**Powered chair for hotel guests: product brief**

**What and why**
- A small indoor powered chair on four mecanum wheels, with a seat that lifts and slides sideways.
- Hotels lend it to guests who walk badly, so that an ordinary room and its bath can be used without rebuilding. It should look like room furniture.
- 20 chairs a year. A mid-priced product: cost matters, but less than safe transfers.

**Size and movement**
- At most 650 mm wide, and 850 mm long with the footrest down.
- Turns on the spot, empty, within a 1000 mm circle.
- At most 100 kg empty, so that one member of staff can push it.
- At least 2.5 km/h on the level; climbs a 1 in 12 ramp with the seat down.
- All wheels stay on the floor with 15 mm under any one of them.

**Seat and transfer**
- One sitter of 100 kg.
- Top of the lowered seat no higher than 530 mm.
- Rises at least 100 mm and slides at least 80 mm to either side.
- Must pass over a bath rim 400 mm high.
- Stands firm with the seat at its sideways limit and 750 N on the arm on that side.

**Strength**
- 750 N down near the tip of an arm
- 1000 N down on the footrest
- 700 N backward on the upper back

**Power and control**
- 24 V, to suit common wheelchair chargers; two hours' use at an average of 200 W.
- Sitter and attendant can each stop all drives.
- Staff can push the chair with flat batteries.

**Surroundings**
- Carpet, tile and wet bathroom floors; steam and splashes, but never a shower.

**Design reasoning**

**What the loads come to**

1. **Wheel load.** I allow 90 kg for the chair, so 190 kg rolls. Shared evenly, a wheel bears 190 × 9.81 / 4 = 466 N. With the sitter slid over one side, two wheels bear everything: 930 N each.

2. **Transfer moment.** A 100 kg sitter on the cushion's edge, with the seat slid 100 mm, sits 301 mm off centre. With about 21 kg of sliding seat this gives 295 + 21 = 316 N m. It sizes the slide, columns and tower.

**Packing the drives between the wheels**

3. **Upright gearmotors.** The track is 387 mm and the wheelbase 404 mm. A right-angle wheelchair gearmotor reaches 253.5 mm from its output axis. Laid fore and aft, the front and rear motors would need 507 mm. Standing upright behind the end plates, all four fit and leave the middle for batteries and lift.

4. **Wheel torque.** The ramp asks 190 × 9.81 × 0.083 × 0.1015 / 4 = 3.9 N m of each wheel, before rolling losses; the gearmotor is rated at 12 N m. At 80 rpm a 203 mm wheel gives 3.1 km/h. A contact 23 mm outside the wheel's middle bends the shaft where it steps down to 17 mm, behind the hub, with 930 N × 56.5 mm = 53 N m, or 109 MPa. The supplier must confirm the bearings.

5. **Wheels.** Two A356 plates hold twelve TPU rollers on aluminium cores. One roller can carry the whole wheel, so its needle bearings sit near the lugs: 930 N × 7.5 mm on a 6 mm hardened axle is 330 MPa. At 160 plates a year from two casting shapes, sand casting suits better than dies.

**Four wheels on an uneven floor, but a firm base for transfer**

6. **A rocking rear axle.** A rigid frame lifts a wheel over 15 mm, and mecanum drive then veers. Springs that yield 15 mm under 466 N would let a slid sitter lean the chair over 4 degrees. So the rear motors stand on a rocker that swings 3 degrees each way: 387 × sin 3° = 20 mm.

7. **Locked by the lift.** At the top of the stroke a steel fork under the rear column straddles a 25 mm pin on the rocker. Half the transfer moment, 158 N m, at 88 mm from the pivot loads the pin with 1.8 kN. The seat slides only then.

**Lift below, slide above**

8. **Lift.** Sitter, seat and table weigh about 126 kg, or 1.24 kN. A scissor starting at 15 degrees would ask 1.24 / tan 15° = 4.6 kN. A 3 kN self-locking actuator, upright between two 30 mm columns of 7075, lifts directly through 120 mm. Shared evenly, each column takes 158 N m: 60 MPa. The single M10 screw that ties it to the table holds this over the end face's 14 mm radius, with about 11 kN. Each column's two plastic bushes, 123 mm apart, take 1.3 kN each.

9. **Slide.** Moving the tower sideways fails: the batteries stand 27 mm from its walls. The slide therefore lies on the lift table: two size 15 rails and four carriages. Shared evenly between the rails, a loaded carriage sees 316 / (2 × 0.078) N plus its weight share, 2.3 kN against 11.4 kN. Rack and pinion need 300 N × 11 mm = 3.3 N m for the rated push; the worm motor gives 3.5 N m.

10. **Raised first.** Lowered, the wooden sides hang to 293 mm, below the motor tops at 355 mm. Raised they clear at 413 mm, which unloaded is 13 mm above the bath rim.

**Furniture that takes a person's weight**

11. **Beech on a steel seat frame.** The sides are 20 mm beech, bolted to brackets that are welded to two 60 × 10 mm cross bars. A sitter on the cushion's edge, 20 mm ahead of the rails' middle, loads the front bar with 566 N × 262 mm = 148 N m. With the seat slid, 750 N on an arm's outer edge near the tip asks more: the front bar bears 750 × 225 / 260 = 649 N, and 649 N × 341 mm = 221 N m. Beside a rack slot, 50 mm of width and 9 mm of thickness then see about 328 MPa without the rail's help, above the steel's 235 MPa. The bars must be 12 mm thick and of S355: 328 × (9 / 11)² = 220 MPa.

12. **Arms.** Each arm swings up about a 16 mm axle and, down, rests on a wooden cheek. 750 N acts 266 mm ahead of the cheek's front edge, so the axle holds down 750 × 266 / 101 = 2.0 kN. The web alone sees about 23 MPa beside its rear dowel hole; the glued top relieves it. A disc spring provides friction.

13. **Footrest.** A 22 × 3 mm steel tube folds up past upright. 1000 N in the middle gives each side at most 500 × 148 = 74 N m, or 98 MPa. Each fork's two M5 screws share 2.3 kN.

**Power, stopping and leads**

14. Two 12 V, 20 Ah sealed lead-acid batteries feed six like driver boards. The sitter's red switch and the attendant's stop button lie in series with the contactor's coil; either drops the drives and sets the wheel brakes. A lever on each gearbox uncouples its wheel.

15. With the seat off centre, a hard-wired interlock shuts off wheels and lift. Leads to the table, seat and right arm hang in loops long enough for each stroke. A bellows and a deck shed splashes from above, and the boards should be varnished.

**Making**
- Chassis, rocker and seat frame: S235, but S355 for the cross bars, laser-cut or sawn, welded, powder coated. Notches in the seat brackets locate the cross bars and cost nothing extra; rail seats are milled after welding.
- Tower walls and covers: 5052 sheet, cut and folded.
- Columns, hubs, cores: turned. Footrest forks: milled.
- Beech: routed or sawn, edges rounded, varnished.
- Bought: gearmotors, actuator, slide motor, rails, batteries, joystick, switches, bushes, bearings.

**Assembly and service**
1. Weld and coat the frames; fit footrest forks, rocker and its pin.
2. Build the lift tower aside with its driver boards, lower it between the bulkheads and shim it.
3. Fit controller, contactor and fuses, then raise the gearmotors from below.
4. Fit batteries, wheels, deck, screens, bellows, covers and footrest.
5. Bolt on slide and table and set the rack. Tighten the column screws with the lift down, so that the bushes set the columns' distance.
6. Add wooden sides, cushions and arms.

**Check against the brief**
- Width: met, 573 of 650 mm over the left arm and joystick. Length: met with the arms down, 758 of 850 mm; with the right arm raised, its joystick makes this about 920 mm. I ask the buyer whether that may stand.
- Turning circle: met with the arms down, about 880 of 1000 mm; missed with the right arm raised, about 1110 mm. A switch at that arm's pivot must then bar driving, unless the buyer allows the larger circle.
- Mass: met on estimate. The budget is 78 kg, but my piece-by-piece sum is nearer 87.5 kg of the 100 kg allowed, before the feet and thicker bars.
- Speed and ramp: met by calculation, 3.1 km/h against 2.5 and 3.9 N m of the rated 12. Uneven floor: met while the rocker is free, 20 mm against 15; at 15 mm its rubber buffer takes 130 × 4.3 × 110 / 387 = 159 N off a wheel that bears 466 N, or 191 N empty. Missed at the top of the lift, where it is locked. The fork must give way to the feet named under standing firm, which leave the rocker free.
- Sitter of 100 kg: to be tested at the cushion's edge, where the front cross bar and the columns' top screws are the tight spots. Lowered seat: met, about 480 of 530 mm. Rise and slide: met, 120 mm and 100 mm against 100 mm and 80 mm.
- Bath rim: to be tested with a sitter. Unloaded, the sides clear it by 13 mm, but the columns and cross bars bend under the slid sitter and use up part of that. Against a higher rim the slide stops on motor current.
- Standing firm: **missed at the arm's outer edge and at the worst wheel angle.** About the wheels' middle line, 78 kg restores 127 N m. 750 N over the arm's web overturns with 750 × 0.1505 = 113 N m, but at the arm's outer edge with 750 × 0.1865 = 140 N m. With the contact 23 mm further in, it is 110 against 130 N m even over the web, or 128 N m from a sitter on the cushion's edge, and the chair rocks on to the rollers' outer ends. On each side a long foot must come down to the floor between the wheels before the seat slides, lock there and bar driving. At 227 mm from the middle it stays within the wheels' outer faces, and 78 × 9.81 × 0.227 − 21 = 153 N m then faces 750 × 0.153 = 115 N m at the arm's outer edge. Ballast tests must decide.
- Arm, footrest and back strength: to be tested, the arm also with the seat slid. Standing on the empty chair's footrest tips it from about 700 N. As on other wheelchairs, it has to be folded for getting on and off, and a warning on its bar must say so.
- 24 V: met, two 12 V blocks in series. Common chargers: missed, since their three-pin XLR plug doesn't fit the round GX16 charge socket, which must become an XLR one. Two hours: missed by calculation, to be tested. 480 Wh nominal faces 400 Wh, and lead-acid gives less at this rate, about 0.7 × 480 = 336 Wh. The blocks must give 20 Ah over two hours.
- Stops: met with the right arm down; raised, it carries the sitter's switch out of easy reach, and only the attendant's button is left. The seat frame needs a second switch in series, where the sitter reaches it. Pushing: met, since the four levers uncouple the wheels by hand, without power.
- Floors, steam and splashes: to be tested, since the rollers' needle bearings have no seals and the screens are perforated.
- Furniture look: to be tested with guests. Cost: not costed; the parts must be priced for 20 chairs a year before release.
- Service: changing batteries means raising the seat, removing screens and rear cover, pushing up the deck and unplugging the drivers.

I haven't drawn these changes into the model that follows; all of them hold up its release.

design.py (build123d, millimetres) builds the pieces and their assembly, and ends with product, the parts list, where each made piece names the folder of its shop programs. Its other words: bodies: what moves as one, the first standing still; joins: how the copies of a body hold; joints: a tree, each at 0 in the pose drawn; stops: copies that meet at the end of a range; couples: gears, screws, belts and cables; rolls: how it runs on the floor; cables: drawn only; order: each copy with the way it comes from, and how far; show: about six seconds of the product at work; along: threaded on before the wire is fixed; slings: cloth or cord fast to two bodies; bends: pressed aside as the other moves; seat: steadied by a rider; carries: the load of its use; yearly: how many are made in a year; spec: the ratings, loads, sizes and flows of such a product; drives: what moves each axis; tools: tool points with their payload. Part 1 of 4:

FILE: design.py
"""Indoor powered chair on four mecanum wheels, with a seat that lifts and slides sideways. The front is -y, the sitter's left +x."""
from functools import cache
from itertools import groupby
from math import acos, cos, hypot, pi, radians, sin, tan
from typing import NamedTuple

from build123d import *


SIDES = (1, -1)  # left, right
LEFT, RIGHT, BACK, FRONT, UP, DOWN = (1, 0, 0), (-1, 0, 0), (0, 1, 0), (0, -1, 0), (0, 0, 1), (0, 0, -1)
STANDING = (Align.CENTER, Align.CENTER, Align.MIN)
PITCH = {3: 0.5, 4: 0.7, 5: 0.8, 6: 1, 8: 1.25, 10: 1.5, 12: 1.75, 16: 2}  # ISO 261 coarse
CLEAR = {3: 3.2, 4: 4.5, 5: 5.5, 6: 6.6, 8: 9, 10: 11}
SKIN, PANEL, GUARD, SHEET, PLATE, SLAB = 1.21, 1.52, 2.28, 3.04, 6.35, 9.53  # stock gauges
LEAD_IN = 0.3
CLINCH_D = 5.4  # the hole for an M4 press nut

# Wheels
WHEEL_R, WHEEL_X, WHEEL_Y = 101.5, 193.5, 202
ROLLERS, ROLLER_R, ROLLER_END_R, ROLLER_L = 12, 14, 10.4, 72
ROLLER_AT = WHEEL_R - ROLLER_R
CORE_D, CORE_BORE, CORE_GROOVE = 17, 8, (22, 3, 15)  # the grooves that key the tread: from the middle, width, root diameter
AXLE_D, BEARING_D, BEARING_W = 6, 10, 9  # needle bearing HK0609
SHIM_D, SHIM_T, SHIM_SEAT = 14, 2.5, (13.92, 1.5)  # thrust washers are pressed in, as thick as leaves a roller 1 of end play at most
BEARING_SEAT, BEARING_DEPTH = BEARING_D - 0.02, BEARING_W + SHIM_SEAT[1]  # R6, for light metal
LUG_GAP, LUG_T, LUG_R = 75, 10, 6.9
AXLE_L, AXLE_SEAT, AXLE_THREAD = 96, 7, 6.5
LUG_Z = round((LUG_GAP + LUG_T) / 2 * sin(radians(45)), 2)  # the middle of the lugs, where the casting is parted
DISH_FLOOR, DISH_FOOT_R, DISH_FLOOR_R, DISH_KNEE, DISH_LIP, DISH_HEEL, RIM_R = 6, 36, 34, (60, 23), (66, 37.5), (77.3, 26), 77.5
SPIGOT_D, SPIGOT_TOP, BOLT_CIRCLE = 28, 3.5, 47.5
HUB_D, HUB_FLANGE_D, HUB_FLANGE_T, HUB_BACK = 32, 62, 12, 33.5
SHAFT_D, KEY_W, KEY_L, KEYWAY_TO = 17, 5, 25, 10.8  # DIN 6885 key 5 x 5
WHEELS = {"front left": (1, -1, 21), "front right": (-1, -1, 10), "rear left": (1, 1, 30), "rear right": (-1, 1, 0)}  # side, end, angle

# Wheelchair gearmotors, upright behind the end plates
MOUNT_Y = 252
MOUNT_HOLES = [(x, z) for x in (84, 124) for z in (67, 129, 186)]
GEARBOX_X, GEARBOX_Z = (48, 136), (58, 199.5)
MOTOR_X, MOTOR_OFF, MOTOR_R = 96, 10, 40
MOTOR_Z, BRUSH_Z, CAP_Z, MOTOR_TOP = 210, 296, 324, 355
LEVER_X, LEVER_Z, LEVER_OUT, LEVER_L, LEVER_SWING = 61, 96, 57, 70, 60

# Chassis
HALF_W, HALF_L, ARCH_Z, ARCH_END_Z, SILL_Z = 146, 260, 233, 211, 58
INNER_W = HALF_W - SHEET
WINDOW_D, WINDOW_PITCH, WINDOW_Z = 80, 95, 114
SHAFT_SLOT, SHAFT_SLOT_Z = 30, 110
FRONT_TOP, SIGHT_D, SIGHT_Z, NOTCH_W = 200, 18, 163, 26
SPARE_HOLES = [(20, 72, 5), (-20, 72, 5), (0, 152, 5), (0, 129, 5), *((s * 55, z, 7) for s in SIDES for z in (129, 186))]
FLOOR_Z, TRAY_Y, BAY_Y, BULKHEAD_KNEE, BULKHEAD_TOP = 45.5, 140, 137, 205, (72, 334)
CABLE_PORT, CABLE_PORT_D = (86, 243), 40
ROCKER_Z, ROCKER_SWING, ROCKER_PIN_D, ROCKER_TUBE_D, ROCKER_BORE = 120, 3, 20, 36, 23
ROCKER_FLANGE, ROCKER_BUSH_L = 1.5, 21.5
ROCKER_FRONT = BAY_Y + SHEET + ROCKER_FLANGE + 0.65
ROCKER_TUBE_L = MOUNT_Y + PLATE - ROCKER_FRONT
ROCKER_PIN_L = HALF_L - BAY_Y
LOCK_ARM_Y, LOCK_ARM_R, LOCK_PIN_D, LOCK_PIN_L, LOCK_PLAY = 146, (26, 15), 25, 30, 0.4
BUFFER_H, ROCK_BUFFER, EAR_W = 20, (110, 247), 8
SHELF_Z = FRONT_TOP + BUFFER_H
# Both buffers touch the level rocker and spring it; its ears meet the bend of the rear plate's shelf at the ends of the swing.
EAR_TOP = ROCKER_Z + (SHELF_Z - 0.35 - ROCKER_Z - GEARBOX_X[1] * sin(radians(ROCKER_SWING))) / cos(radians(ROCKER_SWING))
BATTERY, BATTERY_X, STRAP_W, STRAP_T, STRAP_HOLE_Y, CRADLE_H = (77, 181, 167), 98.5, 25, 1.5, 108, 11.5
BATTERY_Z, TERMINAL, TERMINAL_H, FUSE_TAB = FLOOR_Z + PANEL, (-26, 78), 4, 2

# Covers
COVER_W, COVER_FOOT_Y, COVER_KNEE_Y, COVER_TOP, COVER_R, COVER_END_Y = 258, -257, -249, 363, 38, -175
COVER_HOLE, COVER_PITCH = 3.5, 8.3
COVER_BLOCK, COVER_BLOCK_SCREW, COVER_SCREW = (70, 18, 21), (20, 185), (9, -243)
STAY_W, STAY_SCREWS = 88, [(s * 18, -184) for s in SIDES]
NAME_PLATE, NAME_PLATE_Z = (80, 22, 0.46), 297
SCREEN_L, SCREEN_FOOT, SCREEN_KNEE, SCREEN_TOP, SCREEN_HOLE, SCREEN_PITCH = 250, 50, 234, (112, 307), 6, 15
SCREEN_SCREWS = [(s * y, z) for s in SIDES for y, z in ((93, 200), (48, 62))]
TRIM_W, TRIM_T, TRIM_LAP = 8, 4.4, 6
DECK_L, DECK_WINDOW, DECK_TONGUE, DECK_LAP, DECK_SCREW = 290, (152, 266), (84, 70), 24, (95, 13)
REAR_COVER_STUDS, WALL_BUFFER = [(s * 70, z) for z in (165, 208) for s in SIDES], (30, 60)
STOP_AT, BREAKER_AT, SOCKET_AT = (0, 298), (22, 252), (-22, 252)  # on the rear cover
CONTACTOR_Z, CONTACTOR_OFF, FUSE_Z, GEAR_SCREW_X, FUSE_SCREW_X = 182, 25, 277, 30, 48  # on the rear bulkhead
CONTACTOR_SCREWS, FUSE_SCREWS = [(s * GEAR_SCREW_X, CONTACTOR_Z) for s in SIDES], [(0, FUSE_Z + s * FUSE_SCREW_X) for s in SIDES]

# Footrest
FOOT_X, FOOT_Y, FOOT_Z, FOOT_DROOP, FOOT_FOLD = 114, -284, 159, 22, 117  # folded, it leans 5 degrees past upright
FOOT_D, FOOT_WALL, FOOT_REACH, FOOT_TAIL, FOOT_BEND, FOOT_PIN = 22, 3, 148, 12, 38, 8
FORK_W, FORK_TOP, FORK_SLOT, FORK_ROOM, FORK_CORNER, FORK_SCREW, FORK_WALL = 35, 18, 22.7, 18.5, 6, (5.5, 11.5), 4.5

# Lift
LIFT, OVERRUN, ACTUATOR_Y, ACTUATOR_L, EYE_PIN, EYE_WASHER = 120, 3, 20, 290, 10, (10.5, 25, 4)
ACTUATOR_PORT, ACTUATOR_PORT_D = (26, 190), 20
TOWER_X, TOWER_FLANGE_X, TOWER_BOLTS = 30, 62, [(50, 90), (50, 310)]
TOWER_SHIM = 0.91  # picked from the gauges 0.3 to 1.52 to fill the gap to each welded bulkhead
CLEVIS, CLEVIS_SLOT, CLEVIS_BASE, CLEVIS_PIN_Z, CLEVIS_SCREW = (2 * TOWER_X, 40, 30), 29, 4, 19, (22, 12)
TABLE_Z = FLOOR_Z + 2 * CLEVIS_PIN_Z + ACTUATOR_L
COLUMN_D, COLUMN_Y, BUSH_D, BUSH_L, BUSH_FLANGE = 30, 87, 34, 26, 2
SLEEVE, FLANGE_SEAT = (2 * TOWER_X, 50, 149), (43, BUSH_FLANGE + 0.1)
SLEEVE_Z = TABLE_Z - OVERRUN - SHEET - SLEEVE[2]
SLEEVE_SCREWS, SLEEVE_PINS, SLEEVE_PIN = [(s * 18, z) for s in SIDES for z in (245, 311)], (228, 325), (5, 10)
KEEPER_SCREWS = [(s * 23, s * 18) for s in SIDES]
COLUMN_L = SLEEVE[2] + 2 * (SHEET + OVERRUN) + LIFT
TABLE_X, TABLE_Y, TABLE_R, TABLE_PORT = 75, 150, 6, (-45, -20)
PLEATS, PLEAT_DEPTH, CUFF = 13, 15, (3, 7.5)  # the pleats open to 195, and the lift asks 157; the cuff below and above the table's underside

# Slide
SLIDE, RAIL_Y, RAIL_L, RAIL_PITCH, RAIL_H, CARRIAGE_X, CARRIAGE_HOLES = 100, (-130, 130), 350, 60, 28, 39, 26  # size 15 profile rail
BAR_W, BAR_T, RAIL_SEAT, RAIL_SEAT_W = 60, 10, 1, 17  # the seats are milled after welding
BAR_Z = TABLE_Z + SLAB + RAIL_H - RAIL_SEAT
MODULE, TEETH, BACKLASH, PINION_X, PINION_HUB, PINION_FACE, PINION_HUB_D, PINION_BORE = 1, 22, 0.1, 54, 11, 9, 18, 10
RACK_Y, RACK_W, RACK_H, RACK_GAPS, RACK_SCREW_Y, RACK_SCREWS = -100, 12, 25, 71, -7, (-100, 0, 100)
RACK_L, RACK_SHIFT, RACK_RECESS = 230, 1, (8.4, 3)  # slots let the rack shift so far either way, to set the backlash
PINION_Y = RACK_Y + MODULE * TEETH / 2
SLIDE_MOTOR_HOLES = [(s * 15, y) for s in SIDES for y in (-16, 34)]
SLIDE_BUFFER_Y, SENSOR_AT = 70, (42, 107)
JUNCTION_AT, LEAD_PORT, LEAD_PORT_D = (55, 403), (226, 505), 16
JUNCTION_SCREWS = [(JUNCTION_AT[0] + s * GEAR_SCREW_X, JUNCTION_AT[1]) for s in SIDES]

# Wooden frame
WOOD, FRAME_X = 20, 203
RAIL_EDGE, POST_EDGE, CHEEK_EDGE, ARM_EDGE, SMALL_EDGE = 6, 4, 3, 5, 2  # radii of the rounded edges
RAIL_NOSE, HEEL = (-206, 406, 43), (221, 373, 80)  # y, z, radius
POST_HEAD, POST_FOOT = (260, 900, 43), (155, 300)
CHEEK_TOP, CHEEK_FRONT = 574, 171
CHEEK_SCREWS = [(y, z) for y in (200, 260) for z in (335, 425)] + [(205, 480), (265, 530)]
RAIL_BOLTS, POST_BOLT = [(-175, 400), (0, 395), (120, 372), (230, 380)], (262, 495)
BLOCK, BLOCK_AT, BUTTON_X, BUTTON_D = (33, 34, 30), (269, 915), 187, 16
TENON_D, TENON_L = 20, 10
BACK_RAIL, BACK_RAIL_R, BACK_RAIL_AT = (50, 20), 5, (80, 340)

# Cushions: board, foam and cover
PLY, LEATHER, PAD_W = 15, 1, 402
SEAT_Z = BAR_Z + BAR_T
SEAT_PAD = dict(ends=((-262, 21, 28), (165, 39, 20)), edge=13)  # the circles that round its two ends: along, height, radius
BACK_PAD = dict(ends=((22, 37, 22), (371, 24, 35)), edge=18)
BACK_AT, BACK_LEAN = (204, 476), 8
CUSHION_SCREW_X, SEAT_SCREW_Y = 150, 21

# Arms and joystick
ARM_WEB, ARM_TOP_Z, ARM_TOP_T, ARM_TIP, ARM_END, ARM_W = 18, 638, 16, -145, 300, (54, 46)
ARM_PIVOT, ARM_LIFT, ARM_WASHER = (272, 608), 100, (17, 50, 3)
ARM_SPRING, ARM_SPRING_H = (16.3, 31.5, 0.8), 1.1  # pressed from 1.85 to this height it gives 680 N, and the arm turns at 6 N m
ARM_AXLE_D, ARM_AXLE_L, ARM_THREAD, ARM_WELD, ARM_BUSH_D, ARM_BUSH_L = 16, 60, 27, 4, 22, 20
ARM_X = FRAME_X + WOOD + ARM_WASHER[2]
ARM_PLATE, ARM_PLATE_SCREWS = (66, 50), [(y, s * z) for y, z in ((-76, 13), (8, 15)) for s in SIDES]
ARM_DOWELS = (-68, 45, 160)
POD_SCREWS = [(y, 612) for y in (-95, -40, 15)]
POD_X, POD_Y, POD_BRACKET_Z, DISC_D, DISC_T = -ARM_X - 1.5 * ARM_WEB, -215, (568, 606, 632), 76, 18
DISC_SCREWS, POD_BOLT_X = (3, 25), 22
POD_Z = POD_BRACKET_Z[1] + DISC_T
POD_LOWER = [(0, 0, 34, 36, 33), (16, 5, 38, 64, 37), (27, 9, 39, 112, 38), (35, 11, 40, 136, 39)]  # height, tilt, reach behind and ahead, half width
POD_UPPER = [(35, 11, 41, 138, 40), (45, 9, 40, 138, 39), (55, 6, 36, 133, 36), (60, 4.5, 29, 122, 29)]
STICK_Z, STICK_TILT = 52, 18
TOGGLE_Y, TOGGLE_Z, TOGGLE_X, TOGGLE_BRACKET_W, TOGGLE_SCREWS = -160, 654, (-264, -252, -240), 20, (577, 592)  # power, lift, slide
CLIP_Y = -78

# Boards
PCB, STANDOFF_L = 1.6, 10
DRIVER, DRIVER_Y, DRIVER_Z = (72, 100), (-78, 0, 78), 278
DRIVER_SOCKETS = {"supply": (0, -40), "motor": (0, -6), "feedback": (0, 42), "bus in": (-25, 31), "bus out": (25, 31), "switch": (25, 20)}
CONTROLLER, CONTROLLER_Z = (88, 76), 258
CONTROLLER_SOCKETS = {"seat": (0, -30), "control": (0, -17), "bus left": (12, 30), "bus right": (-12, 30)}

# Cable clips: bore and reach from screw to cable, and where their screws stand
HARNESS_D, CLIP_W, CLIP_T = 6.5, 10, 2.4
ARM_CLIP, LOOM_CLIP, HARNESS_CLIP, LEAD_CLIP = (12, 14), (10, 13), (HARNESS_D, 11.5), (3, 9.5)
TABLE_CLIP, POST_CLIPS, SEAT_CLIPS = (37, 75), [(274, 855), (258, 555)], [(-45, 82), (140, 168), (-140, 168)]


# ---------------------------------------------------------------- shared features

class Bore(NamedTuple):
    """A drilled hole. With tap, d and depth are the thread's."""
    at: tuple
    way: tuple
    d: float
    depth: float
    tap: float = 0
    blind: bool = False
    sink: float = 0


def tapped(at, way, d, depth, blind=False):
    return Bore(tuple(at), tuple(way), d, depth, PITCH[d], blind)


def sunk(at, way, d, depth):
    """Takes an ISO 10642 head."""
    return Bore(tuple(at), tuple(way), CLEAR[d], depth, sink=2.24 * d)


def drill(holes):
    for (d, depth, tap, blind, sink), alike in groupby(holes, lambda hole: hole[2:]):
        with Locations(*[Plane(hole.at, z_dir=-Vector(hole.way)) for hole in alike]):
            if sink:
                CounterSinkHole(d / 2, sink / 2, depth, 90)
            else:
                Cylinder(d / 2, depth, align=(Align.CENTER, Align.CENTER, Align.MAX), mode=Mode.SUBTRACT)
            if tap and blind:
                Cylinder((d - tap) / 2, depth + 3 * tap, align=(Align.CENTER, Align.CENTER, Align.MAX), mode=Mode.SUBTRACT)


def on(at, z=UP, x=None):
    return Plane(at, x_dir=x, z_dir=z).location


def block(xs, ys, zs, mode=Mode.ADD):
    with Locations(tuple(sum(span) / 2 for span in (xs, ys, zs))):
        Box(*(abs(b - a) for a, b in (xs, ys, zs)), mode=mode)


def rod(at, way, d, length, mode=Mode.ADD):
    with Locations(on(at, way)):
        Cylinder(d / 2, length, align=STANDING, mode=mode)


def outline(points, plane=Plane.XY):
    """A polygon; a third number rounds that corner."""
    with BuildSketch() as sketch:
        with BuildLine():
            Polyline([p[:2] for p in points], close=True)
        make_face()
        for p in points:
            if len(p) > 2:
                fillet(sketch.vertices().sort_by_distance((*p[:2], 0))[0], p[2])
    face = sketch.face()
    return plane * (face if face.normal_at().Z > 0 else -face)


def lozenge(a, b):
    """Two circles (x, y, radius) and their common tangents."""
    along = Vector(b[0] - a[0], b[1] - a[1])
    turn = acos((a[2] - b[2]) / along.length) * 180 / pi
    rim = lambda c, angle: Vector(c[:2]) + along.normalized().rotate(Axis.Z, angle) * c[2]
    with BuildSketch() as sketch:
        with BuildLine():
            ThreePointArc(rim(a, turn), rim(a, 180), rim(a, -turn))
            Line(rim(a, -turn), rim(b, -turn))
            ThreePointArc(rim(b, -turn), rim(b, 0), rim(b, turn))
            Line(rim(b, turn), rim(a, turn))
        make_face()
    return sketch.face()


def turned(*profile):
    """A round piece from its half section (radius, z)."""
    with BuildPart() as part:
        revolve(outline(profile, Plane.XZ), Axis.Z)
    return part.part


def fold_line(points):
    """The middle line of a bent sheet, as its straights and arcs in order; a third number is that line's radius at a bend."""
    corners, edges = [Vector(p[:2]) for p in points], []
    start = corners[0]
    for before, corner, after, point in zip(corners, corners[1:], corners[2:], points[1:]):
        come, go = (corner - before).normalized(), (after - corner).normalized()
        reach = point[2] * tan(radians(come.get_angle(go)) / 2)
        edges += [Edge.make_line(start, corner - come * reach), Edge.make_tangent_arc(corner - come * reach, come, corner + go * reach)]
        start = corner + go * reach
    return [*edges, Edge.make_line(start, corners[-1])]


def fold_section(points, thickness):
    """The section of a bent sheet."""
    beside = lambda edge, t, side: edge @ t + (edge % t).rotate(Axis.Z, 90) * side * thickness / 2
    middle = fold_line(points)
    with BuildSketch() as sketch:
        with BuildLine():
            for side in SIDES:
                for edge in middle[::2]:
                    Line(beside(edge, 0, side), beside(edge, 1, side))
                for edge in middle[1::2]:
                    ThreePointArc(*(beside(edge, t, side) for t in (0, 0.5, 1)))
            for edge, t in ((middle[0], 0), (middle[-1], 1)):
                Line(*(beside(edge, t, side) for side in SIDES))
        make_face()
    return sketch.face()


def along_fold(points, run):
    """The point that lies so far along a bent sheet's middle line, and the sheet's normal there."""
    for edge in fold_line(points):
        if run <= edge.length:
            return edge @ (run / edge.length), (edge % (run / edge.length)).rotate(Axis.Z, 90)
        run -= edge.length


def pierced(point, z, way, d, thickness):
    """A hole through a sheet, from a point of its middle line."""
    return Bore(tuple(Vector(*tuple(point)[:2], z) - Vector(way) * thickness), tuple(way), d, 2 * thickness)


def perforation(points, thickness, first, last, width, d, pitch):
    """Holes in staggered rows between two distances along a bent sheet."""
    holes, step, count = [], pitch * sin(radians(60)), int(width / pitch) + 1
    for row in range(int((last - first) / step) + 1):
        point, normal = along_fold(points, first + row * step)
        many = count - row % 2
        holes += [pierced(point, (k - (many - 1) / 2) * pitch, normal, d, thickness) for k in range(many)]
    return holes


class Folded(NamedTuple):
    """A bent sheet: its section lies in XY, its width along Z."""
    points: list
    thickness: float
    width: float
    holes: list


def folded(points, thickness, width, holes):
    with BuildPart() as part:
        extrude(fold_section(points, thickness), width / 2, both=True)
        drill(holes)
    return part.part


def other_hand(piece, about=Plane.XY):
    with BuildPart() as part:
        add(piece)
        mirror(about=about, mode=Mode.REPLACE)
    return part.part


def corner_holes(size):
    return [(s * (size[0] / 2 - 5), t * (size[1] / 2 - 5)) for s in SIDES for t in SIDES]


# ---------------------------------------------------------------- wheels: z points outward from the wheel's middle

def roller_place(hand, k=0):
    return Rot(Z=k * 360 / ROLLERS) * on((ROLLER_AT, 0, 0), (0, hand, 1), LEFT)


WHEEL_BOLTS = [(BOLT_CIRCLE / 2 * cos(radians(a)), BOLT_CIRCLE / 2 * sin(radians(a))) for a in (0, 120, 240)]


def wheel_plate_holes(hand, outer):
    axes = [Plane(roller_place(hand, k) * Pos(Z=LUG_GAP / 2 + LUG_T)) for k in range(ROLLERS)]
    if outer:
        lugs = [Bore(tuple(p.origin), tuple(-p.z_dir), CLEAR[3], LUG_T - AXLE_SEAT) for p in axes]
        lugs += [Bore(tuple(p.origin - p.z_dir * LUG_T), tuple(p.z_dir), AXLE_D + 0.1, AXLE_SEAT - 0.1, blind=True) for p in axes]
    else:
        lugs = [Bore(tuple(p.origin), tuple(-p.z_dir), AXLE_D + 0.1, LUG_T) for p in axes]
    return lugs + [Bore((x, y, DISH_FLOOR), DOWN, 8.2, DISH_FLOOR) for x, y in WHEEL_BOLTS]


@cache
def lug():
    """A lug square to its roller and the buttress behind it, drafted both ways from the parting."""
    buttress = outline([(66, LUG_Z + 1), (82, LUG_Z + 1), (82, LUG_Z + 2.5), (78.5, LUG_Z + 7.8), (54, 51), (53, 48)], Plane.XY.offset(LUG_Z))
    finger, reach = Plane((ROLLER_AT, LUG_Z, LUG_Z), x_dir=(0, 1, 1), z_dir=LEFT), ROLLER_AT - 66
    with BuildPart() as part:
        with BuildSketch(Plane(finger.origin, x_dir=finger.x_dir, z_dir=-finger.y_dir)):
            with BuildLine():
                nose = CenterArc((0, 0), LUG_R, 0, 80)
                Polyline(nose @ 1, (0, (nose @ 1).Y), (0, -reach), (LUG_R, -reach), nose @ 0)
            make_face()
        revolve(axis=Axis(finger.origin, LEFT))
        split(bisect_by=Plane(roller_place(1) * Pos(Z=LUG_GAP / 2)))
        split(bisect_by=Plane(roller_place(1) * Pos(Z=LUG_GAP / 2 + LUG_T)), keep=Keep.BOTTOM)
        extrude(buttress, 3.5, both=True, taper=5)
    return part.part


@cache
def wheel_casting(hand, stock=0):
    """The dished plate with its lugs; stock thickens the floor on both faces."""
    foot = DISH_FOOT_R - stock * (DISH_HEEL[0] - DISH_FOOT_R) / DISH_HEEL[1]
    floor = DISH_FLOOR_R + stock * (DISH_KNEE[0] - DISH_FLOOR_R) / (DISH_KNEE[1] - DISH_FLOOR)
    one = lug() if hand > 0 else other_hand(lug(), Plane.XZ)
    with BuildPart() as part:
        revolve(outline([(0, -stock), (foot, -stock), DISH_HEEL, (RIM_R, LUG_Z), (RIM_R - 0.5, DISH_LIP[1]), (*DISH_LIP, 3), (*DISH_KNEE, 6),
                         (floor, DISH_FLOOR + stock), (0, DISH_FLOOR + stock)], Plane.XZ), Axis.Z)
        with PolarLocations(0, ROLLERS):
            add(one)
    return part.part


def wheel_plate(hand, outer):
    with BuildPart() as part:
        add(wheel_casting(hand))
        Hole(SPIGOT_D / 2, DISH_FLOOR)
        drill(wheel_plate_holes(hand, outer))
        for seat in (hole for hole in wheel_plate_holes(hand, outer) if hole.blind):  # the axle's end centres itself in the cone of the drill's point
            with Locations(on(seat.at, seat.way) * Pos(Z=seat.depth)):
                Cone(seat.d / 2, 0, seat.d / 2 / tan(radians(59)), align=STANDING, mode=Mode.SUBTRACT)
    return part.part


def make_outer_plate_rh():
    return wheel_plate(1, True)


def make_outer_plate_lh():
    return wheel_plate(-1, True)


def make_inner_plate_rh():
    return wheel_plate(1, False)


def make_inner_plate_lh():
    return wheel_plate(-1, False)


HUB_HOLES = [tapped((x, y, -DISH_FLOOR), DOWN, 8, HUB_FLANGE_T) for x, y in WHEEL_BOLTS]
HUB_NOSE = [(SPIGOT_D / 2 - 0.53, SPIGOT_TOP), (SPIGOT_D / 2 - 0.03, SPIGOT_TOP - 0.5), (SPIGOT_D / 2 - 0.03, -DISH_FLOOR), (HUB_FLANGE_D / 2, -DISH_FLOOR)]
HUB_TAIL = [(HUB_FLANGE_D / 2, -DISH_FLOOR - HUB_FLANGE_T), (HUB_D / 2, -DISH_FLOOR - HUB_FLANGE_T), (HUB_D / 2, 0.5 - HUB_BACK), (HUB_D / 2 - 0.5, -HUB_BACK)]


def make_wheel_hub():
    with BuildPart() as part:
        revolve(outline([*HUB_NOSE, *HUB_TAIL, (SHAFT_D / 2, -HUB_BACK), (SHAFT_D / 2, SPIGOT_TOP)], Plane.XZ), Axis.Z)
        block((0, KEYWAY_TO), (-KEY_W / 2, KEY_W / 2), (-HUB_BACK, SPIGOT_TOP), Mode.SUBTRACT)
        drill(HUB_HOLES)
    return part.part


def tread_keys(mode):
    at, width, root = CORE_GROOVE
    with BuildSketch(Plane.XZ) as sketch:
        with Locations(*[((root + CORE_D) / 4, s * at) for s in SIDES]):
            Rectangle((CORE_D - root) / 2, width)
    revolve(sketch.sketch.faces(), Axis.Z, mode=mode)


def make_roller_core():
    with BuildPart() as part:
        Cylinder(CORE_D / 2, ROLLER_L)
        Hole(CORE_BORE / 2)
        drill([Bore((0, 0, s * ROLLER_L / 2), (0, 0, -s), *SHIM_SEAT) for s in SIDES])
        drill([Bore((0, 0, s * (ROLLER_L / 2 - SHIM_SEAT[1])), (0, 0, -s), BEARING_SEAT, BEARING_W, sink=BEARING_SEAT + 2 * LEAD_IN) for s in SIDES])
        tread_keys(Mode.SUBTRACT)
    return part.part


def make_roller_axle():
    """The needles' race. It lies in both lugs with its full diameter; the screw in its end only keeps it in the outer one."""
    with BuildPart() as part:
        Cylinder(AXLE_D / 2, AXLE_L, align=STANDING)
        chamfer(part.edges().filter_by(GeomType.CIRCLE), LEAD_IN)
        drill([tapped((0, 0, 0), UP, 3, AXLE_THREAD, True)])
    return part.part


def make_roller_tread():
    end = ROLLER_L / 2 - 0.5
    with BuildPart() as part:
        with BuildSketch(Plane.XZ):
            with BuildLine():
                ThreePointArc((ROLLER_END_R, -end), (ROLLER_R, 0), (ROLLER_END_R, end))
                Polyline((ROLLER_END_R, end), (CORE_D / 2, end), (CORE_D / 2, -end), (ROLLER_END_R, -end))
            make_face()
        revolve(axis=Axis.Z)
        tread_keys(Mode.ADD)
    return part.part


# ---------------------------------------------------------------- chassis: plates lie in XY, as they stand on the chair

def make_side_plate():
    with BuildPart() as part:
        with BuildSketch() as sketch:
            with BuildLine():
                ThreePointArc((HALF_L, ARCH_END_Z), (0, ARCH_Z), (-HALF_L, ARCH_END_Z))
                Polyline((-HALF_L, ARCH_END_Z), (-HALF_L, SILL_Z), (-TRAY_Y, FLOOR_Z - SHEET), (TRAY_Y, FLOOR_Z - SHEET), (HALF_L, SILL_Z), (HALF_L, ARCH_END_Z))
            make_face()
            fillet(sketch.vertices().group_by(Axis.Y)[-1], 10)
            with Locations(*[(s * WHEEL_Y, SHAFT_SLOT_Z / 2) for s in SIDES]):
                SlotCenterToCenter(SHAFT_SLOT_Z, SHAFT_SLOT, 90, mode=Mode.SUBTRACT)
            with Locations((0, WINDOW_Z)), GridLocations(WINDOW_PITCH, 1, 3, 1):
                Circle(WINDOW_D / 2, mode=Mode.SUBTRACT)
            with Locations(*SCREEN_SCREWS):
                Circle(CLEAR[4] / 2, mode=Mode.SUBTRACT)
        extrude(amount=SHEET, dir=UP)
    return part.part


def motor_plate_outline(half):
    """Carries two gearboxes; the notches pass their freewheel levers."""
    with BuildSketch() as sketch:
        with Locations((0, (SILL_Z + FRONT_TOP) / 2)):
            Rectangle(2 * half, FRONT_TOP - SILL_Z)
        with Locations(*[(s * LEVER_X, LEVER_Z / 2 - 2) for s in SIDES]):
            SlotCenterToCenter(LEVER_Z, NOTCH_W, 90, mode=Mode.SUBTRACT)
    return sketch.face()


FORK_SCREWS = [(s * FOOT_X + t * FORK_SCREW[0], FOOT_Z + FORK_SCREW[1]) for s in SIDES for t in SIDES]
FRONT_PLATE_HOLES = [tapped((x, z, 0), UP, 5, PLATE) for x, z in FORK_SCREWS]
ROCKER_PLATE_HOLES = [sunk((s * x, z, 0), UP, 6, PLATE) for s in SIDES for x, z in MOUNT_HOLES]


def make_front_plate():
    holes = [(x, z, CLEAR[6]) for x, z in MOUNT_HOLES] + [(LEVER_X, SIGHT_Z, SIGHT_D), (*COVER_BLOCK_SCREW, 4.8)]
    with BuildPart() as part:
        extrude(motor_plate_outline(INNER_W), PLATE)
        drill([Bore((s * x, z, 0), UP, d, PLATE) for x, z, d in holes for s in SIDES])
        drill([Bore((x, z, 0), UP, d, PLATE) for x, z, d in SPARE_HOLES])
        drill(FRONT_PLATE_HOLES)
    return part.part


def make_rocker_plate():
    with BuildPart() as part:
        extrude(motor_plate_outline(GEARBOX_X[1]), PLATE)
        for s in SIDES:
            block((s * (GEARBOX_X[1] - EAR_W), s * GEARBOX_X[1]), (FRONT_TOP, EAR_TOP), (0, PLATE))
        drill([Bore((0, ROCKER_Z, 0), UP, ROCKER_TUBE_D + 0.2, PLATE), *ROCKER_PLATE_HOLES])
        drill([Bore((x, z, 0), UP, 10, PLATE) for x, z in CONTACTOR_SCREWS])  # a driver's way to the contactor
    return part.part


def make_rocker_tube():
    with BuildPart() as part:
        Cylinder(ROCKER_TUBE_D / 2, ROCKER_TUBE_L, align=STANDING)
        Hole(ROCKER_BORE / 2)
    return part.part


LOCK_Z = TABLE_Z - COLUMN_L - SLAB / 2 + LIFT
LOCK_ARM_HOLES = [tapped((0, LOCK_Z, 0), UP, 10, SLAB)]
LOCK_PIN_BORE, LOCK_PIN_RECESS = 10.5, (17, 10)


def make_lock_arm():
    """Stands on the rocker's tube and carries the lock pin, which reaches through the rear bulkhead."""
    with BuildPart() as part:
        extrude(lozenge((0, ROCKER_Z, LOCK_ARM_R[0]), (0, LOCK_Z, LOCK_ARM_R[1])), SLAB, dir=UP)
        drill([Bore((0, ROCKER_Z, 0), UP, ROCKER_TUBE_D + 0.2, SLAB), *LOCK_ARM_HOLES])
    return part.part


def make_lock_pin():
    with BuildPart() as part:
        Cylinder(LOCK_PIN_D / 2, LOCK_PIN_L, align=STANDING)
        with Locations((0, 0, LOCK_PIN_L)):
            CounterBoreHole(LOCK_PIN_BORE / 2, LOCK_PIN_RECESS[0] / 2, LOCK_PIN_RECESS[1])
    return part.part


ROCKER_PIN = [(5, -ROCKER_PIN_L - 20), (6, -ROCKER_PIN_L - 19), (6, -ROCKER_PIN_L), (ROCKER_PIN_D / 2 - 1, -ROCKER_PIN_L), (ROCKER_PIN_D / 2, 1 - ROCKER_PIN_L), (ROCKER_PIN_D / 2, 0)]
ROCKER_PIN_HEAD = (27, 8)  # across flats, height


def make_rocker_pin():
    with BuildPart() as part:
        revolve(outline([(0, ROCKER_PIN[0][1]), *ROCKER_PIN, (0, 0)], Plane.XZ), Axis.Z)
        with BuildSketch():
            RegularPolygon(ROCKER_PIN_HEAD[0] / 2, 6, major_radius=False)
        extrude(amount=ROCKER_PIN_HEAD[1])
    return part.part


CLEVIS_SCREWS = [(s * CLEVIS_SCREW[0], t * CLEVIS_SCREW[1]) for s in SIDES for t in SIDES]
TRAY_HOLES = [Bore((s * BATTERY_X, t * STRAP_HOLE_Y, SHEET), DOWN, CLINCH_D, SHEET) for s in SIDES for t in SIDES]


def make_floor_tray():
    with BuildPart() as part:
        Box(2 * INNER_W, 2 * TRAY_Y, SHEET, align=STANDING)
        drill([Bore((x, ACTUATOR_Y + y, 0), UP, CLEAR[6], SHEET) for x, y in CLEVIS_SCREWS])
        drill([Bore((0, s * COLUMN_Y, 0), UP, 10, SHEET) for s in SIDES])  # drains
        drill(TRAY_HOLES)
    return part.part


def bulkhead(holes):
    half = [(INNER_W, FLOOR_Z), (INNER_W, BULKHEAD_KNEE), (*BULKHEAD_TOP, 12)]
    with BuildPart() as part:
        extrude(outline(half + [(-p[0], *p[1:]) for p in half[::-1]]), SHEET)
        drill([Bore((s * x, z, 0), UP, 7.5, SHEET) for s in SIDES for x, z in TOWER_BOLTS])
        drill([Bore((s * CABLE_PORT[0], CABLE_PORT[1], 0), UP, CABLE_PORT_D, SHEET) for s in SIDES])
        drill([Bore((s * BATTERY_X, 135, 0), UP, 56, SHEET) for s in SIDES])  # air for the batteries
        drill(holes)
    return part.part


FRONT_BULKHEAD_HOLES = [Bore((x, CONTROLLER_Z + z, 0), UP, 4.2, SHEET) for x, z in corner_holes(CONTROLLER)]
REAR_BULKHEAD_HOLES = [Bore((x, z, 0), UP, d, SHEET) for d, spots in ((CLINCH_D, FUSE_SCREWS), (7.1, CONTACTOR_SCREWS), (12.2, [(0, ROCKER_Z)])) for x, z in spots]


def make_front_bulkhead():
    return bulkhead(FRONT_BULKHEAD_HOLES)


def make_rear_bulkhead():
    with BuildPart() as part:
        add(bulkhead(REAR_BULKHEAD_HOLES))
        with BuildSketch():
            with Locations((0, LOCK_Z)):
                SlotCenterToCenter(10, LOCK_PIN_D + 3)
        extrude(amount=SHEET, mode=Mode.SUBTRACT)
    return part.part


REAR_Y, REAR_SILL = HALF_L + SHEET / 2, 76
# The lowest gearbox screws lie under the plate's edge; the others, and the contactor's, pass through holes.
ACCESS_HOLES = [(s * x, z, 15) for s in SIDES for x, z in MOUNT_HOLES if z > REAR_SILL] + [(x, z, 10) for x, z in CONTACTOR_SCREWS]
REAR_PLATE = [(REAR_Y, REAR_SILL), (REAR_Y, SHELF_Z + SHEET / 2, 1.5 * SHEET), (236, SHELF_Z + SHEET / 2)]
REAR_PLATE_W, REAR_NOTCH_W = 2 * INNER_W + SHEET, 34
REAR_PLATE_CUTS = ([pierced((REAR_Y, LEVER_Z), s * LEVER_X, LEFT, REAR_NOTCH_W, SHEET) for s in SIDES] + [pierced((REAR_Y, ROCKER_Z), 0, LEFT, ROCKER_PIN_D + 0.3, SHEET)]
                   + [pierced((ROCK_BUFFER[1], SHELF_Z + SHEET / 2), s * ROCK_BUFFER[0], BACK, CLEAR[6], SHEET) for s in SIDES]
                   + [pierced((REAR_Y, z), x, LEFT, d, SHEET) for x, z, d in ACCESS_HOLES])
REAR_PLATE_HOLES = [Bore((HALF_L + SHEET, z, x), RIGHT, 6, SHEET) for x, z in REAR_COVER_STUDS]


def make_rear_plate():
    with BuildPart() as part:
        add(folded(REAR_PLATE, SHEET, REAR_PLATE_W, REAR_PLATE_CUTS + REAR_PLATE_HOLES))
        for s in SIDES:
            block((HALF_L, HALF_L + SHEET), (REAR_SILL, LEVER_Z), (s * LEVER_X - REAR_NOTCH_W / 2, s * LEVER_X + REAR_NOTCH_W / 2), Mode.SUBTRACT)
    return part.part


STRAP_Y = (BATTERY[1] + STRAP_T) / 2
STRAP_HALF = [(STRAP_HOLE_Y + 8, STRAP_T / 2), (STRAP_Y, STRAP_T / 2, 2 * STRAP_T), (STRAP_Y, BATTERY[2] + STRAP_T / 2, 2.5 * STRAP_T)]
STRAP = STRAP_HALF + [(-p[0], *p[1:]) for p in STRAP_HALF[::-1]]


def make_battery_strap():
    """Webbing with an eyelet at each end; its buckle lies on top of the battery."""
    with BuildPart() as part:
        add(folded(STRAP, STRAP_T, STRAP_W, [pierced((s * STRAP_HOLE_Y, STRAP_T / 2), 0, BACK, CLEAR[4], STRAP_T) for s in SIDES]))
        block((-18, 18), (BATTERY[2], BATTERY[2] + 8), (-STRAP_W / 2 - 3, STRAP_W / 2 + 3))
    return part.part


CRADLE_X = (BATTERY[0] + PANEL) / 2 + 0.2
CRADLE = [(CRADLE_X, CRADLE_H), (CRADLE_X, PANEL / 2, 1.5 * PANEL), (-CRADLE_X, PANEL / 2, 1.5 * PANEL), (-CRADLE_X, CRADLE_H)]


def battery_cradle():
    return Folded(CRADLE, PANEL, 2 * STRAP_HALF[0][0], [pierced((0, PANEL / 2), s * STRAP_HOLE_Y, BACK, 5, PANEL) for s in SIDES])


def make_battery_cradle():
    return folded(*battery_cradle())


# ---------------------------------------------------------------- covers

FRONT_COVER = [(-236, FRONT_TOP + SKIN / 2), (COVER_FOOT_Y, FRONT_TOP + SKIN / 2, 1.5 * SKIN), (COVER_KNEE_Y, COVER_TOP, COVER_R), (COVER_END_Y, COVER_TOP)]
COVER_RISE = Vector(0, COVER_KNEE_Y - COVER_FOOT_Y, COVER_TOP - FRONT_COVER[1][1]).normalized()
STAY_Z = COVER_TOP - (SKIN + SHEET) / 2
COVER_STAY = [(-BAY_Y - 1.5 * SHEET, 298), (-BAY_Y - 1.5 * SHEET, 316, 1.5 * SHEET), (-174, STAY_Z, 1.5 * SHEET), (-195, STAY_Z)]
STAY_HOLES = [Bore((y, STAY_Z + SHEET / 2, x), FRONT, CLINCH_D, SHEET) for x, y in STAY_SCREWS]
SCREEN_SLOPE = Vector(SCREEN_TOP) - Vector(INNER_W - GUARD / 2, SCREEN_KNEE)
SCREEN_OUT = SCREEN_SLOPE.normalized().rotate(Axis.Z, -90)


def up_screen(run, out=0):
    """The point of a side screen's section so far above its trim, and so far outside its middle."""
    return Vector(SCREEN_TOP) + SCREEN_SLOPE.normalized() * run + SCREEN_OUT * out


SCREEN = [(INNER_W - GUARD / 2, SCREEN_FOOT), (INNER_W - GUARD / 2, SCREEN_KNEE, 1.5 * GUARD), tuple(up_screen(DECK_LAP))[:2]]
DECK_Z, DECK_EDGE = BULKHEAD_TOP[1] + PANEL / 2, up_screen(4, -(GUARD + PANEL) / 2)
DECK_HALF = [tuple(DECK_EDGE)[:2], (DECK_EDGE.X + (DECK_Z - DECK_EDGE.Y) * SCREEN_SLOPE.X / SCREEN_SLOPE.Y, DECK_Z, 1.5 * PANEL)]
DECK = DECK_HALF + [(-p[0], *p[1:]) for p in DECK_HALF[::-1]]
REAR_COVER_Y = HALF_L + SHEET + GUARD / 2
REAR_COVER = [(REAR_COVER_Y, 155), (REAR_COVER_Y, COVER_TOP, COVER_R), (200, COVER_TOP)]


def on_cover(z):
    """The point of the front cover's middle plane at a height."""
    return Vector(0, *FRONT_COVER[1][:2]) + COVER_RISE * ((z - FRONT_COVER[1][1]) / COVER_RISE.Z)


def front_cover():
    fixing = [pierced((COVER_SCREW[1], FRONT_TOP + SKIN / 2), s * COVER_SCREW[0], BACK, CLINCH_D, SKIN) for s in SIDES]
    fixing += [pierced((y, COVER_TOP), x, BACK, CLINCH_D, SKIN) for x, y in STAY_SCREWS]
    return Folded(FRONT_COVER, SKIN, COVER_W, fixing + perforation(FRONT_COVER, SKIN, 28, 228, COVER_W - 17, COVER_HOLE, COVER_PITCH))


def deck_holes(out, thickness):
    return [pierced(up_screen(DECK_SCREW[1], out), s * DECK_SCREW[0], SCREEN_OUT, CLINCH_D, thickness) for s in SIDES]


def deck():
    left = deck_holes(-(GUARD + PANEL) / 2, PANEL)
    return Folded(DECK, PANEL, DECK_L, left + [hole._replace(at=(-hole.at[0], *hole.at[1:]), way=(-hole.way[0], *hole.way[1:])) for hole in left])


def make_deck():
    """The lid of the electrics: it lies on the bulkheads and carries the bellows, and its tongue roofs the fuse block. The screens lap over its lips, so they draw out past it."""
    with BuildPart() as part:
        add(folded(*deck()))
        with BuildSketch(Plane.XZ.offset(-DECK_Z)):
            with Locations((0, -DECK_L / 2)):
                RectangleRounded(DECK_TONGUE[0], 2 * DECK_TONGUE[1], TABLE_R)
        extrude(amount=PANEL / 2, both=True)
        with BuildSketch(Plane.XZ.offset(-DECK_Z)):
            RectangleRounded(*DECK_WINDOW, TABLE_R)
        extrude(amount=PANEL, both=True, mode=Mode.SUBTRACT)
    return part.part


def side_screen():
    fixing = [pierced((SCREEN[0][0], z), y, LEFT, CLINCH_D, GUARD) for y, z in SCREEN_SCREWS] + deck_holes(0, GUARD)
    field = perforation(SCREEN, GUARD, 28, 172, SCREEN_L - 22, SCREEN_HOLE, SCREEN_PITCH) + perforation(SCREEN, GUARD, 196, 259, SCREEN_L - 22, SCREEN_HOLE, SCREEN_PITCH)
    return Folded(SCREEN, GUARD, SCREEN_L, fixing + [hole for hole in field if all((Vector(hole.at) - Vector(nut.at)).length > 10 for nut in fixing)])


def cover_stay():
    return Folded(COVER_STAY, SHEET, STAY_W, STAY_HOLES)


def make_cover_stay():
    """Carries the top edge of the front cover, which a heel can kick, and roofs the controller."""
    return folded(*cover_stay())


def make_front_cover():
    return folded(*front_cover())


def make_side_screen():
    return folded(*side_screen())


def rear_cover():
    holes = [(*STOP_AT, 22.3), (*BREAKER_AT, 12.2), (*SOCKET_AT, 16.2), *((x, z, 7) for x, z in REAR_COVER_STUDS)]
    return Folded(REAR_COVER, GUARD, COVER_W, [pierced((REAR_COVER_Y, z), x, LEFT, d, GUARD) for x, z, d in holes])


def make_rear_cover():
    return folded(*rear_cover())


def edge_trim(points, thickness):
    """A U section on a sheet's edge, which lies at z = 0; the sheet is below."""
    with BuildPart() as part:
        extrude(Pos(Z=-TRIM_LAP) * fold_section(points, TRIM_T), TRIM_W, dir=UP)
        extrude(fold_section(points, thickness), TRIM_LAP, dir=DOWN, mode=Mode.SUBTRACT)
    return part.part


def make_cover_trim_left():
    return edge_trim([tuple(on_cover(FRONT_TOP + 3))[1:], *FRONT_COVER[2:]], SKIN)


def make_cover_trim_right():
    return other_hand(make_cover_trim_left())


def make_screen_trim():
    return edge_trim([(0, 0), (SCREEN_SLOPE.length - 2, 0)], GUARD)


def make_name_plate():
    with BuildPart() as part:
        with BuildSketch():
            RectangleRounded(*NAME_PLATE[:2], 1.5)
        extrude(amount=NAME_PLATE[2])
    return part.part


COVER_BLOCK_HOLES = ([tapped((s * COVER_BLOCK_SCREW[0], 0, COVER_BLOCK_SCREW[1] - FRONT_TOP), BACK, 4, 8, True) for s in SIDES]
                     + [Bore((s * COVER_SCREW[0], COVER_SCREW[1] + MOUNT_Y, 0), DOWN, CLEAR[4], COVER_BLOCK[2]) for s in SIDES])


def make_cover_block():
    with BuildPart() as part:
        Box(*COVER_BLOCK, align=(Align.CENTER, Align.MIN, Align.MAX))
        drill(COVER_BLOCK_HOLES)
    return part.part


# ---------------------------------------------------------------- footrest: the pivot is the x axis, the tube lies in XY

FOOTREST_HOLES = [Bore((s * (FOOT_X + FOOT_D / 2), 0, 0), (-s, 0, 0), FOOT_PIN + 0.2, FOOT_D) for s in SIDES]


def make_footrest():
    with BuildPart() as part:
        with BuildLine() as path:
            FilletPolyline((-FOOT_X, FOOT_TAIL), (-FOOT_X, -FOOT_REACH), (FOOT_X, -FOOT_REACH), (FOOT_X, FOOT_TAIL), radius=FOOT_BEND)
        with BuildSketch(Plane((-FOOT_X, FOOT_TAIL, 0), z_dir=FRONT)):
            Circle(FOOT_D / 2)
            Circle(FOOT_D / 2 - FOOT_WALL, mode=Mode.SUBTRACT)
        sweep(path=path.line)
        drill(FOOTREST_HOLES)
    return part.part


def drooped(x, y, z):
    """A vector of the chair, as the footrest sees it."""
    return tuple(Vector(x, y, z).rotate(Axis.X, -FOOT_DROOP))


FORK_BACK = -MOUNT_Y - PLATE - FOOT_Y
FORK_HOLES = [Bore(drooped(s * FORK_SCREW[0], 0, FORK_SCREW[1]), drooped(*BACK), d, depth, blind=depth < FORK_BACK)
              for d, depth in ((9, FORK_BACK - FORK_WALL), (CLEAR[5], FORK_BACK)) for s in SIDES]
FORK_PIVOT = Bore((FORK_W / 2, 0, 0), RIGHT, FOOT_PIN + 0.1, FORK_W)


def fork_outline():
    corners = [(FORK_BACK, FORK_TOP), (6, FORK_TOP, 6), (-9, 7, 10), (-21, -12, 4), (-16, -24, 3), (FORK_BACK, -24)]
    return outline([(*drooped(0, *p[:2])[1:], *p[2:]) for p in corners], Plane.YZ)


def fork_pockets():
    """Their floors: the lip that the tube lies on, and the room in which its tail swings."""
    half = FORK_SLOT / 2
    return [outline([(x, y, FORK_CORNER) for x, y in ((-half, front), (half, front), (half, FORK_ROOM), (-half, FORK_ROOM))], Plane.XY.offset(floor))
            for front, floor in ((-36, -FOOT_D / 2), (-FOOT_TAIL - 1, 1.5 - FORK_ROOM))]


def make_footrest_fork():
    with BuildPart() as part:
        extrude(fork_outline(), FORK_W / 2, both=True)
        extrude(fork_pockets(), 50, mode=Mode.SUBTRACT)
        drill([*FORK_HOLES, FORK_PIVOT])
    return part.part


# ---------------------------------------------------------------- lift and slide

TOWER_H = BULKHEAD_TOP[1] - FLOOR_Z
TOWER_MID, TOWER_END = FLOOR_Z + TOWER_H / 2, BAY_Y - TOWER_SHIM - SHEET / 2
TOWER_WALL = [(TOWER_FLANGE_X, -TOWER_END), (TOWER_X + SHEET / 2, -TOWER_END, 1.5 * SHEET), (TOWER_X + SHEET / 2, TOWER_END, 1.5 * SHEET), (TOWER_FLANGE_X, TOWER_END)]
DRIVER_POSTS = [(y + a, DRIVER_Z + b) for y in DRIVER_Y for a, b in corner_holes(DRIVER)]
TOWER_WALL_HOLES = ([Bore((TOWER_X, y, z - TOWER_MID), LEFT, 4.2, SHEET) for y, z in DRIVER_POSTS]
                    + [Bore((TOWER_X, s * COLUMN_Y, z - TOWER_MID), LEFT, SLEEVE_PIN[0], SHEET) for s in SIDES for z in SLEEVE_PINS]
                    + [Bore((x, s * (BAY_Y - TOWER_SHIM), z - TOWER_MID), (0, -s, 0), 8.7, SHEET) for s in SIDES for x, z in TOWER_BOLTS])


def tower_wall():
    holes = [(s * COLUMN_Y + y, z, CLEAR[6]) for s in SIDES for y, z in SLEEVE_SCREWS] + [(s * ACTUATOR_Y, FLOOR_Z + CLEVIS_PIN_Z, EYE_PIN + 0.3) for s in SIDES]
    holes += [(*ACTUATOR_PORT, ACTUATOR_PORT_D), *((y, 135, 64) for y in DRIVER_Y)]  # the actuator's leads and air
    return Folded(TOWER_WALL, SHEET, TOWER_H, [pierced((TOWER_X + SHEET / 2, y), z - TOWER_MID, LEFT, d, SHEET) for y, z, d in holes] + TOWER_WALL_HOLES)


def make_tower_wall():
    return folded(*tower_wall())


def make_tower_shim():
    (_, low), (_, high) = TOWER_BOLTS
    with BuildPart() as part:
        with BuildSketch():
            with Locations((0, (low + high) / 2)):
                RectangleRounded(22, high - low + 30, 3)
        extrude(amount=TOWER_SHIM)
        drill([Bore((0, z, 0), UP, 7.5, TOWER_SHIM) for z in (low, high)])
    return part.part


SLEEVE_ENDS = [Plane.XY.offset(SLEEVE[2]), Plane((0, 0, 0), x_dir=LEFT, z_dir=DOWN)]

SLEEVE_HOLES = ([tapped((s * TOWER_X, y, z - SLEEVE_Z), (-s, 0, 0), 6, 11, True) for s in SIDES for y, z in SLEEVE_SCREWS]
                + [Bore((s * TOWER_X, 0, z - SLEEVE_Z), (-s, 0, 0), SLEEVE_PIN[0], 8, blind=True) for s in SIDES for z in SLEEVE_PINS]
                + [tapped(end.from_local_coords(at), -end.z_dir, 4, 9, True) for end in SLEEVE_ENDS for at in KEEPER_SCREWS])


def make_guide_sleeve():
    with BuildPart() as part:
        Box(*SLEEVE, align=STANDING)
        Hole(BUSH_D / 2)
        drill([Bore(tuple(end.origin), tuple(-end.z_dir), *FLANGE_SEAT) for end in SLEEVE_ENDS])
        drill(SLEEVE_HOLES)
    return part.part


KEEPER_HOLES = [sunk((x, y, SHEET), DOWN, 4, SHEET) for x, y in KEEPER_SCREWS]


def make_bush_keeper():
    """Shuts a guide bush's flange in, and is the lift's stop."""
    with BuildPart() as part:
        with BuildSketch():
            RectangleRounded(SLEEVE[0] - 1, SLEEVE[1], 2)
            Circle(COLUMN_D / 2 + 1, mode=Mode.SUBTRACT)
        extrude(amount=SHEET)
        drill(KEEPER_HOLES)
    return part.part


COLUMN_THREAD = 26


def make_lift_column():
    with BuildPart() as part:
        Cylinder(COLUMN_D / 2, COLUMN_L, align=STANDING)
        chamfer(part.edges().filter_by(GeomType.CIRCLE), 1)
        drill([tapped((0, 0, 0), UP, 10, COLUMN_THREAD, True), tapped((0, 0, COLUMN_L), DOWN, 10, COLUMN_THREAD, True)])
    return part.part


STOP_DISC_HOLES = [sunk((0, 0, 0), UP, 10, SLAB)]


def make_stop_disc():
    with BuildPart() as part:
        Cylinder(20, SLAB, align=STANDING)
        drill(STOP_DISC_HOLES)
    return part.part


def make_lock_fork():
    """The rear column's stop. At the top of the lift it straddles the lock pin, whose round side leads it in; the tower's walls back its prongs."""
    half = [(18, -20, 8), (TOWER_X - LOCK_PLAY, 20, 10), (TOWER_X - LOCK_PLAY, 45, 2), ((LOCK_PIN_D + LOCK_PLAY) / 2, 45, 1), ((LOCK_PIN_D + LOCK_PLAY) / 2, 23, 5)]
    with BuildPart() as part:
        extrude(outline(half + [(-p[0], *p[1:]) for p in half[::-1]]), SLAB)
        drill(STOP_DISC_HOLES)
    return part.part


CLEVIS_HOLES = [tapped((x, y, 0), UP, 6, 12, True) for x, y in CLEVIS_SCREWS] + [Bore((TOWER_X, 0, CLEVIS_PIN_Z), RIGHT, EYE_PIN + 0.1, 2 * TOWER_X)]


def make_actuator_clevis():
    with BuildPart() as part:
        Box(*CLEVIS, align=STANDING)
        with Locations((0, 0, CLEVIS_BASE)):
            Box(CLEVIS_SLOT, *CLEVIS[1:], align=STANDING, mode=Mode.SUBTRACT)
        drill(CLEVIS_HOLES)
    return part.part


CARRIAGES = [(s * CARRIAGE_X, y) for y in RAIL_Y for s in SIDES]
CARRIAGE_GRID = [(s * CARRIAGE_HOLES / 2, t * CARRIAGE_HOLES / 2) for s in SIDES for t in SIDES]
CARRIAGE_SCREWS = [(x + a, y + b) for x, y in CARRIAGES for a, b in CARRIAGE_GRID]
SLIDE_MOTOR_SCREWS = [(PINION_X + x, PINION_Y + y) for x, y in SLIDE_MOTOR_HOLES]
# The columns' screws have play in the table: they are tightened with the lift down, so the bushes set the columns' distance.
TABLE_HOLES = ([Bore((x, y, SLAB), DOWN, CLEAR[4], SLAB) for x, y in CARRIAGE_SCREWS] + [sunk((x, y, SLAB), DOWN, 4, SLAB) for x, y in SLIDE_MOTOR_SCREWS]
               + [Bore((x, ACTUATOR_Y + y, SLAB), DOWN, CLEAR[6], SLAB) for x, y in CLEVIS_SCREWS] + [Bore((0, s * COLUMN_Y, SLAB), DOWN, CLEAR[10], SLAB) for s in SIDES]
               + [Bore((*SENSOR_AT, SLAB), DOWN, 8, SLAB, tap=1), Bore((*TABLE_PORT, SLAB), DOWN, 12, SLAB, tap=1.5), tapped((*TABLE_CLIP, SLAB), DOWN, 4, SLAB)]
               + [tapped((s * TABLE_X, SLIDE_BUFFER_Y, SLAB / 2), (-s, 0, 0), 4, 11.5, True) for s in SIDES])


def make_lift_table():
    with BuildPart() as part:
        with BuildSketch():
            RectangleRounded(2 * TABLE_X, 2 * TABLE_Y, TABLE_R)
            with Locations((PINION_X, PINION_Y)):
                Circle(14, mode=Mode.SUBTRACT)
        extrude(amount=SLAB)
        drill(TABLE_HOLES)
    return part.part


BAR_L = 2 * FRAME_X - 1
RAIL_SCREWS = [(k + 0.5) * RAIL_PITCH for k in range(-3, 3)]
RACK_SLOTS = [(PINION_X + x, RACK_Y + RACK_SCREW_Y - RAIL_Y[0]) for x in RACK_SCREWS]


def cross_bar_holes(end):
    holes = [tapped((x, 0, RAIL_SEAT), UP, 4, BAR_T - RAIL_SEAT) for x in RAIL_SCREWS] + [Bore((s * CUSHION_SCREW_X, end * SEAT_SCREW_Y, 0), UP, 7, BAR_T) for s in SIDES]
    return holes + [tapped((SENSOR_AT[0], SENSOR_AT[1] - RAIL_Y[1], 0), UP, 6, BAR_T)] * (end > 0)


def rail_seat(end):
    """Its floor. The front rail lies against its seat's rear shoulder; the rear rail has play, and is set parallel to it."""
    with BuildSketch(Plane.XY.offset(RAIL_SEAT)) as sketch:
        with Locations((0, (15 - RAIL_SEAT_W) / 2 * (end < 0))):
            RectangleRounded(RAIL_L + 14, RAIL_SEAT_W, 6)
    return sketch.sketch.face()


def rack_slots(width, z):
    with BuildSketch(Plane.XY.offset(z)) as sketch:
        with Locations(*RACK_SLOTS):
            SlotCenterToCenter(2 * RACK_SHIFT, width, 90)
    return sketch.sketch.faces()


def cross_bar(end):
    with BuildPart() as part:
        Box(BAR_L, BAR_W, BAR_T, align=STANDING)
        extrude(rail_seat(end), RAIL_SEAT, dir=DOWN, mode=Mode.SUBTRACT)
        if end < 0:
            for floors in (rack_slots(RACK_RECESS[0], BAR_T - RACK_RECESS[1]), rack_slots(CLEAR[4], 0)):
                extrude(floors, BAR_T, dir=UP, mode=Mode.SUBTRACT)
        drill(cross_bar_holes(end))
    return part.part


def make_front_cross_bar():
    return cross_bar(-1)


def make_rear_cross_bar():
    return cross_bar(1)


def make_seat_bracket():
    with BuildPart() as part:
        extrude(outline([(-195, SEAT_Z, 4), (-195, 382, 10), (130, 350, 30), (285, 350, 20), (285, 512, 10), (238, 512, 10), (215, SEAT_Z, 8)]), SHEET)
        drill([Bore((y, z, 0), UP, 7.5, SHEET) for y, z in (*RAIL_BOLTS, POST_BOLT)])
        drill([Bore((y, z, 0), UP, 5, SHEET) for y, z in JUNCTION_SCREWS])
        for y in RAIL_Y:  # the notches locate the cross bars for welding
            block((y - BAR_W / 2 - 0.1, y + BAR_W / 2 + 0.1), (BAR_Z, SEAT_Z), (0, SHEET), Mode.SUBTRACT)
    return part.part


RACK_HOLES = [tapped((x, RACK_SCREW_Y, 0), DOWN, 4, 9, True) for x in RACK_SCREWS]


def make_slide_rack():
    """Module 1, 20 degrees; the pitch line is the x axis."""
    flank = lambda y: pi * MODULE / 4 + y * tan(radians(20))
    root = -1.25 * MODULE
    with BuildPart() as part:
        with BuildSketch():
            with Locations((0, MODULE - RACK_W / 2)):
                Rectangle(RACK_L, RACK_W)
            with GridLocations(pi * MODULE, 1, RACK_GAPS, 1):
                Polygon((-flank(root), root), (flank(root), root), (flank(MODULE), MODULE), (-flank(MODULE), MODULE), align=None, mode=Mode.SUBTRACT)
        extrude(amount=-RACK_H)
        drill(RACK_HOLES)
    return part.part


PINION_HOLES = [tapped((PINION_HUB_D / 2, 0, PINION_HUB / 2), RIGHT, 4, 4.6)]
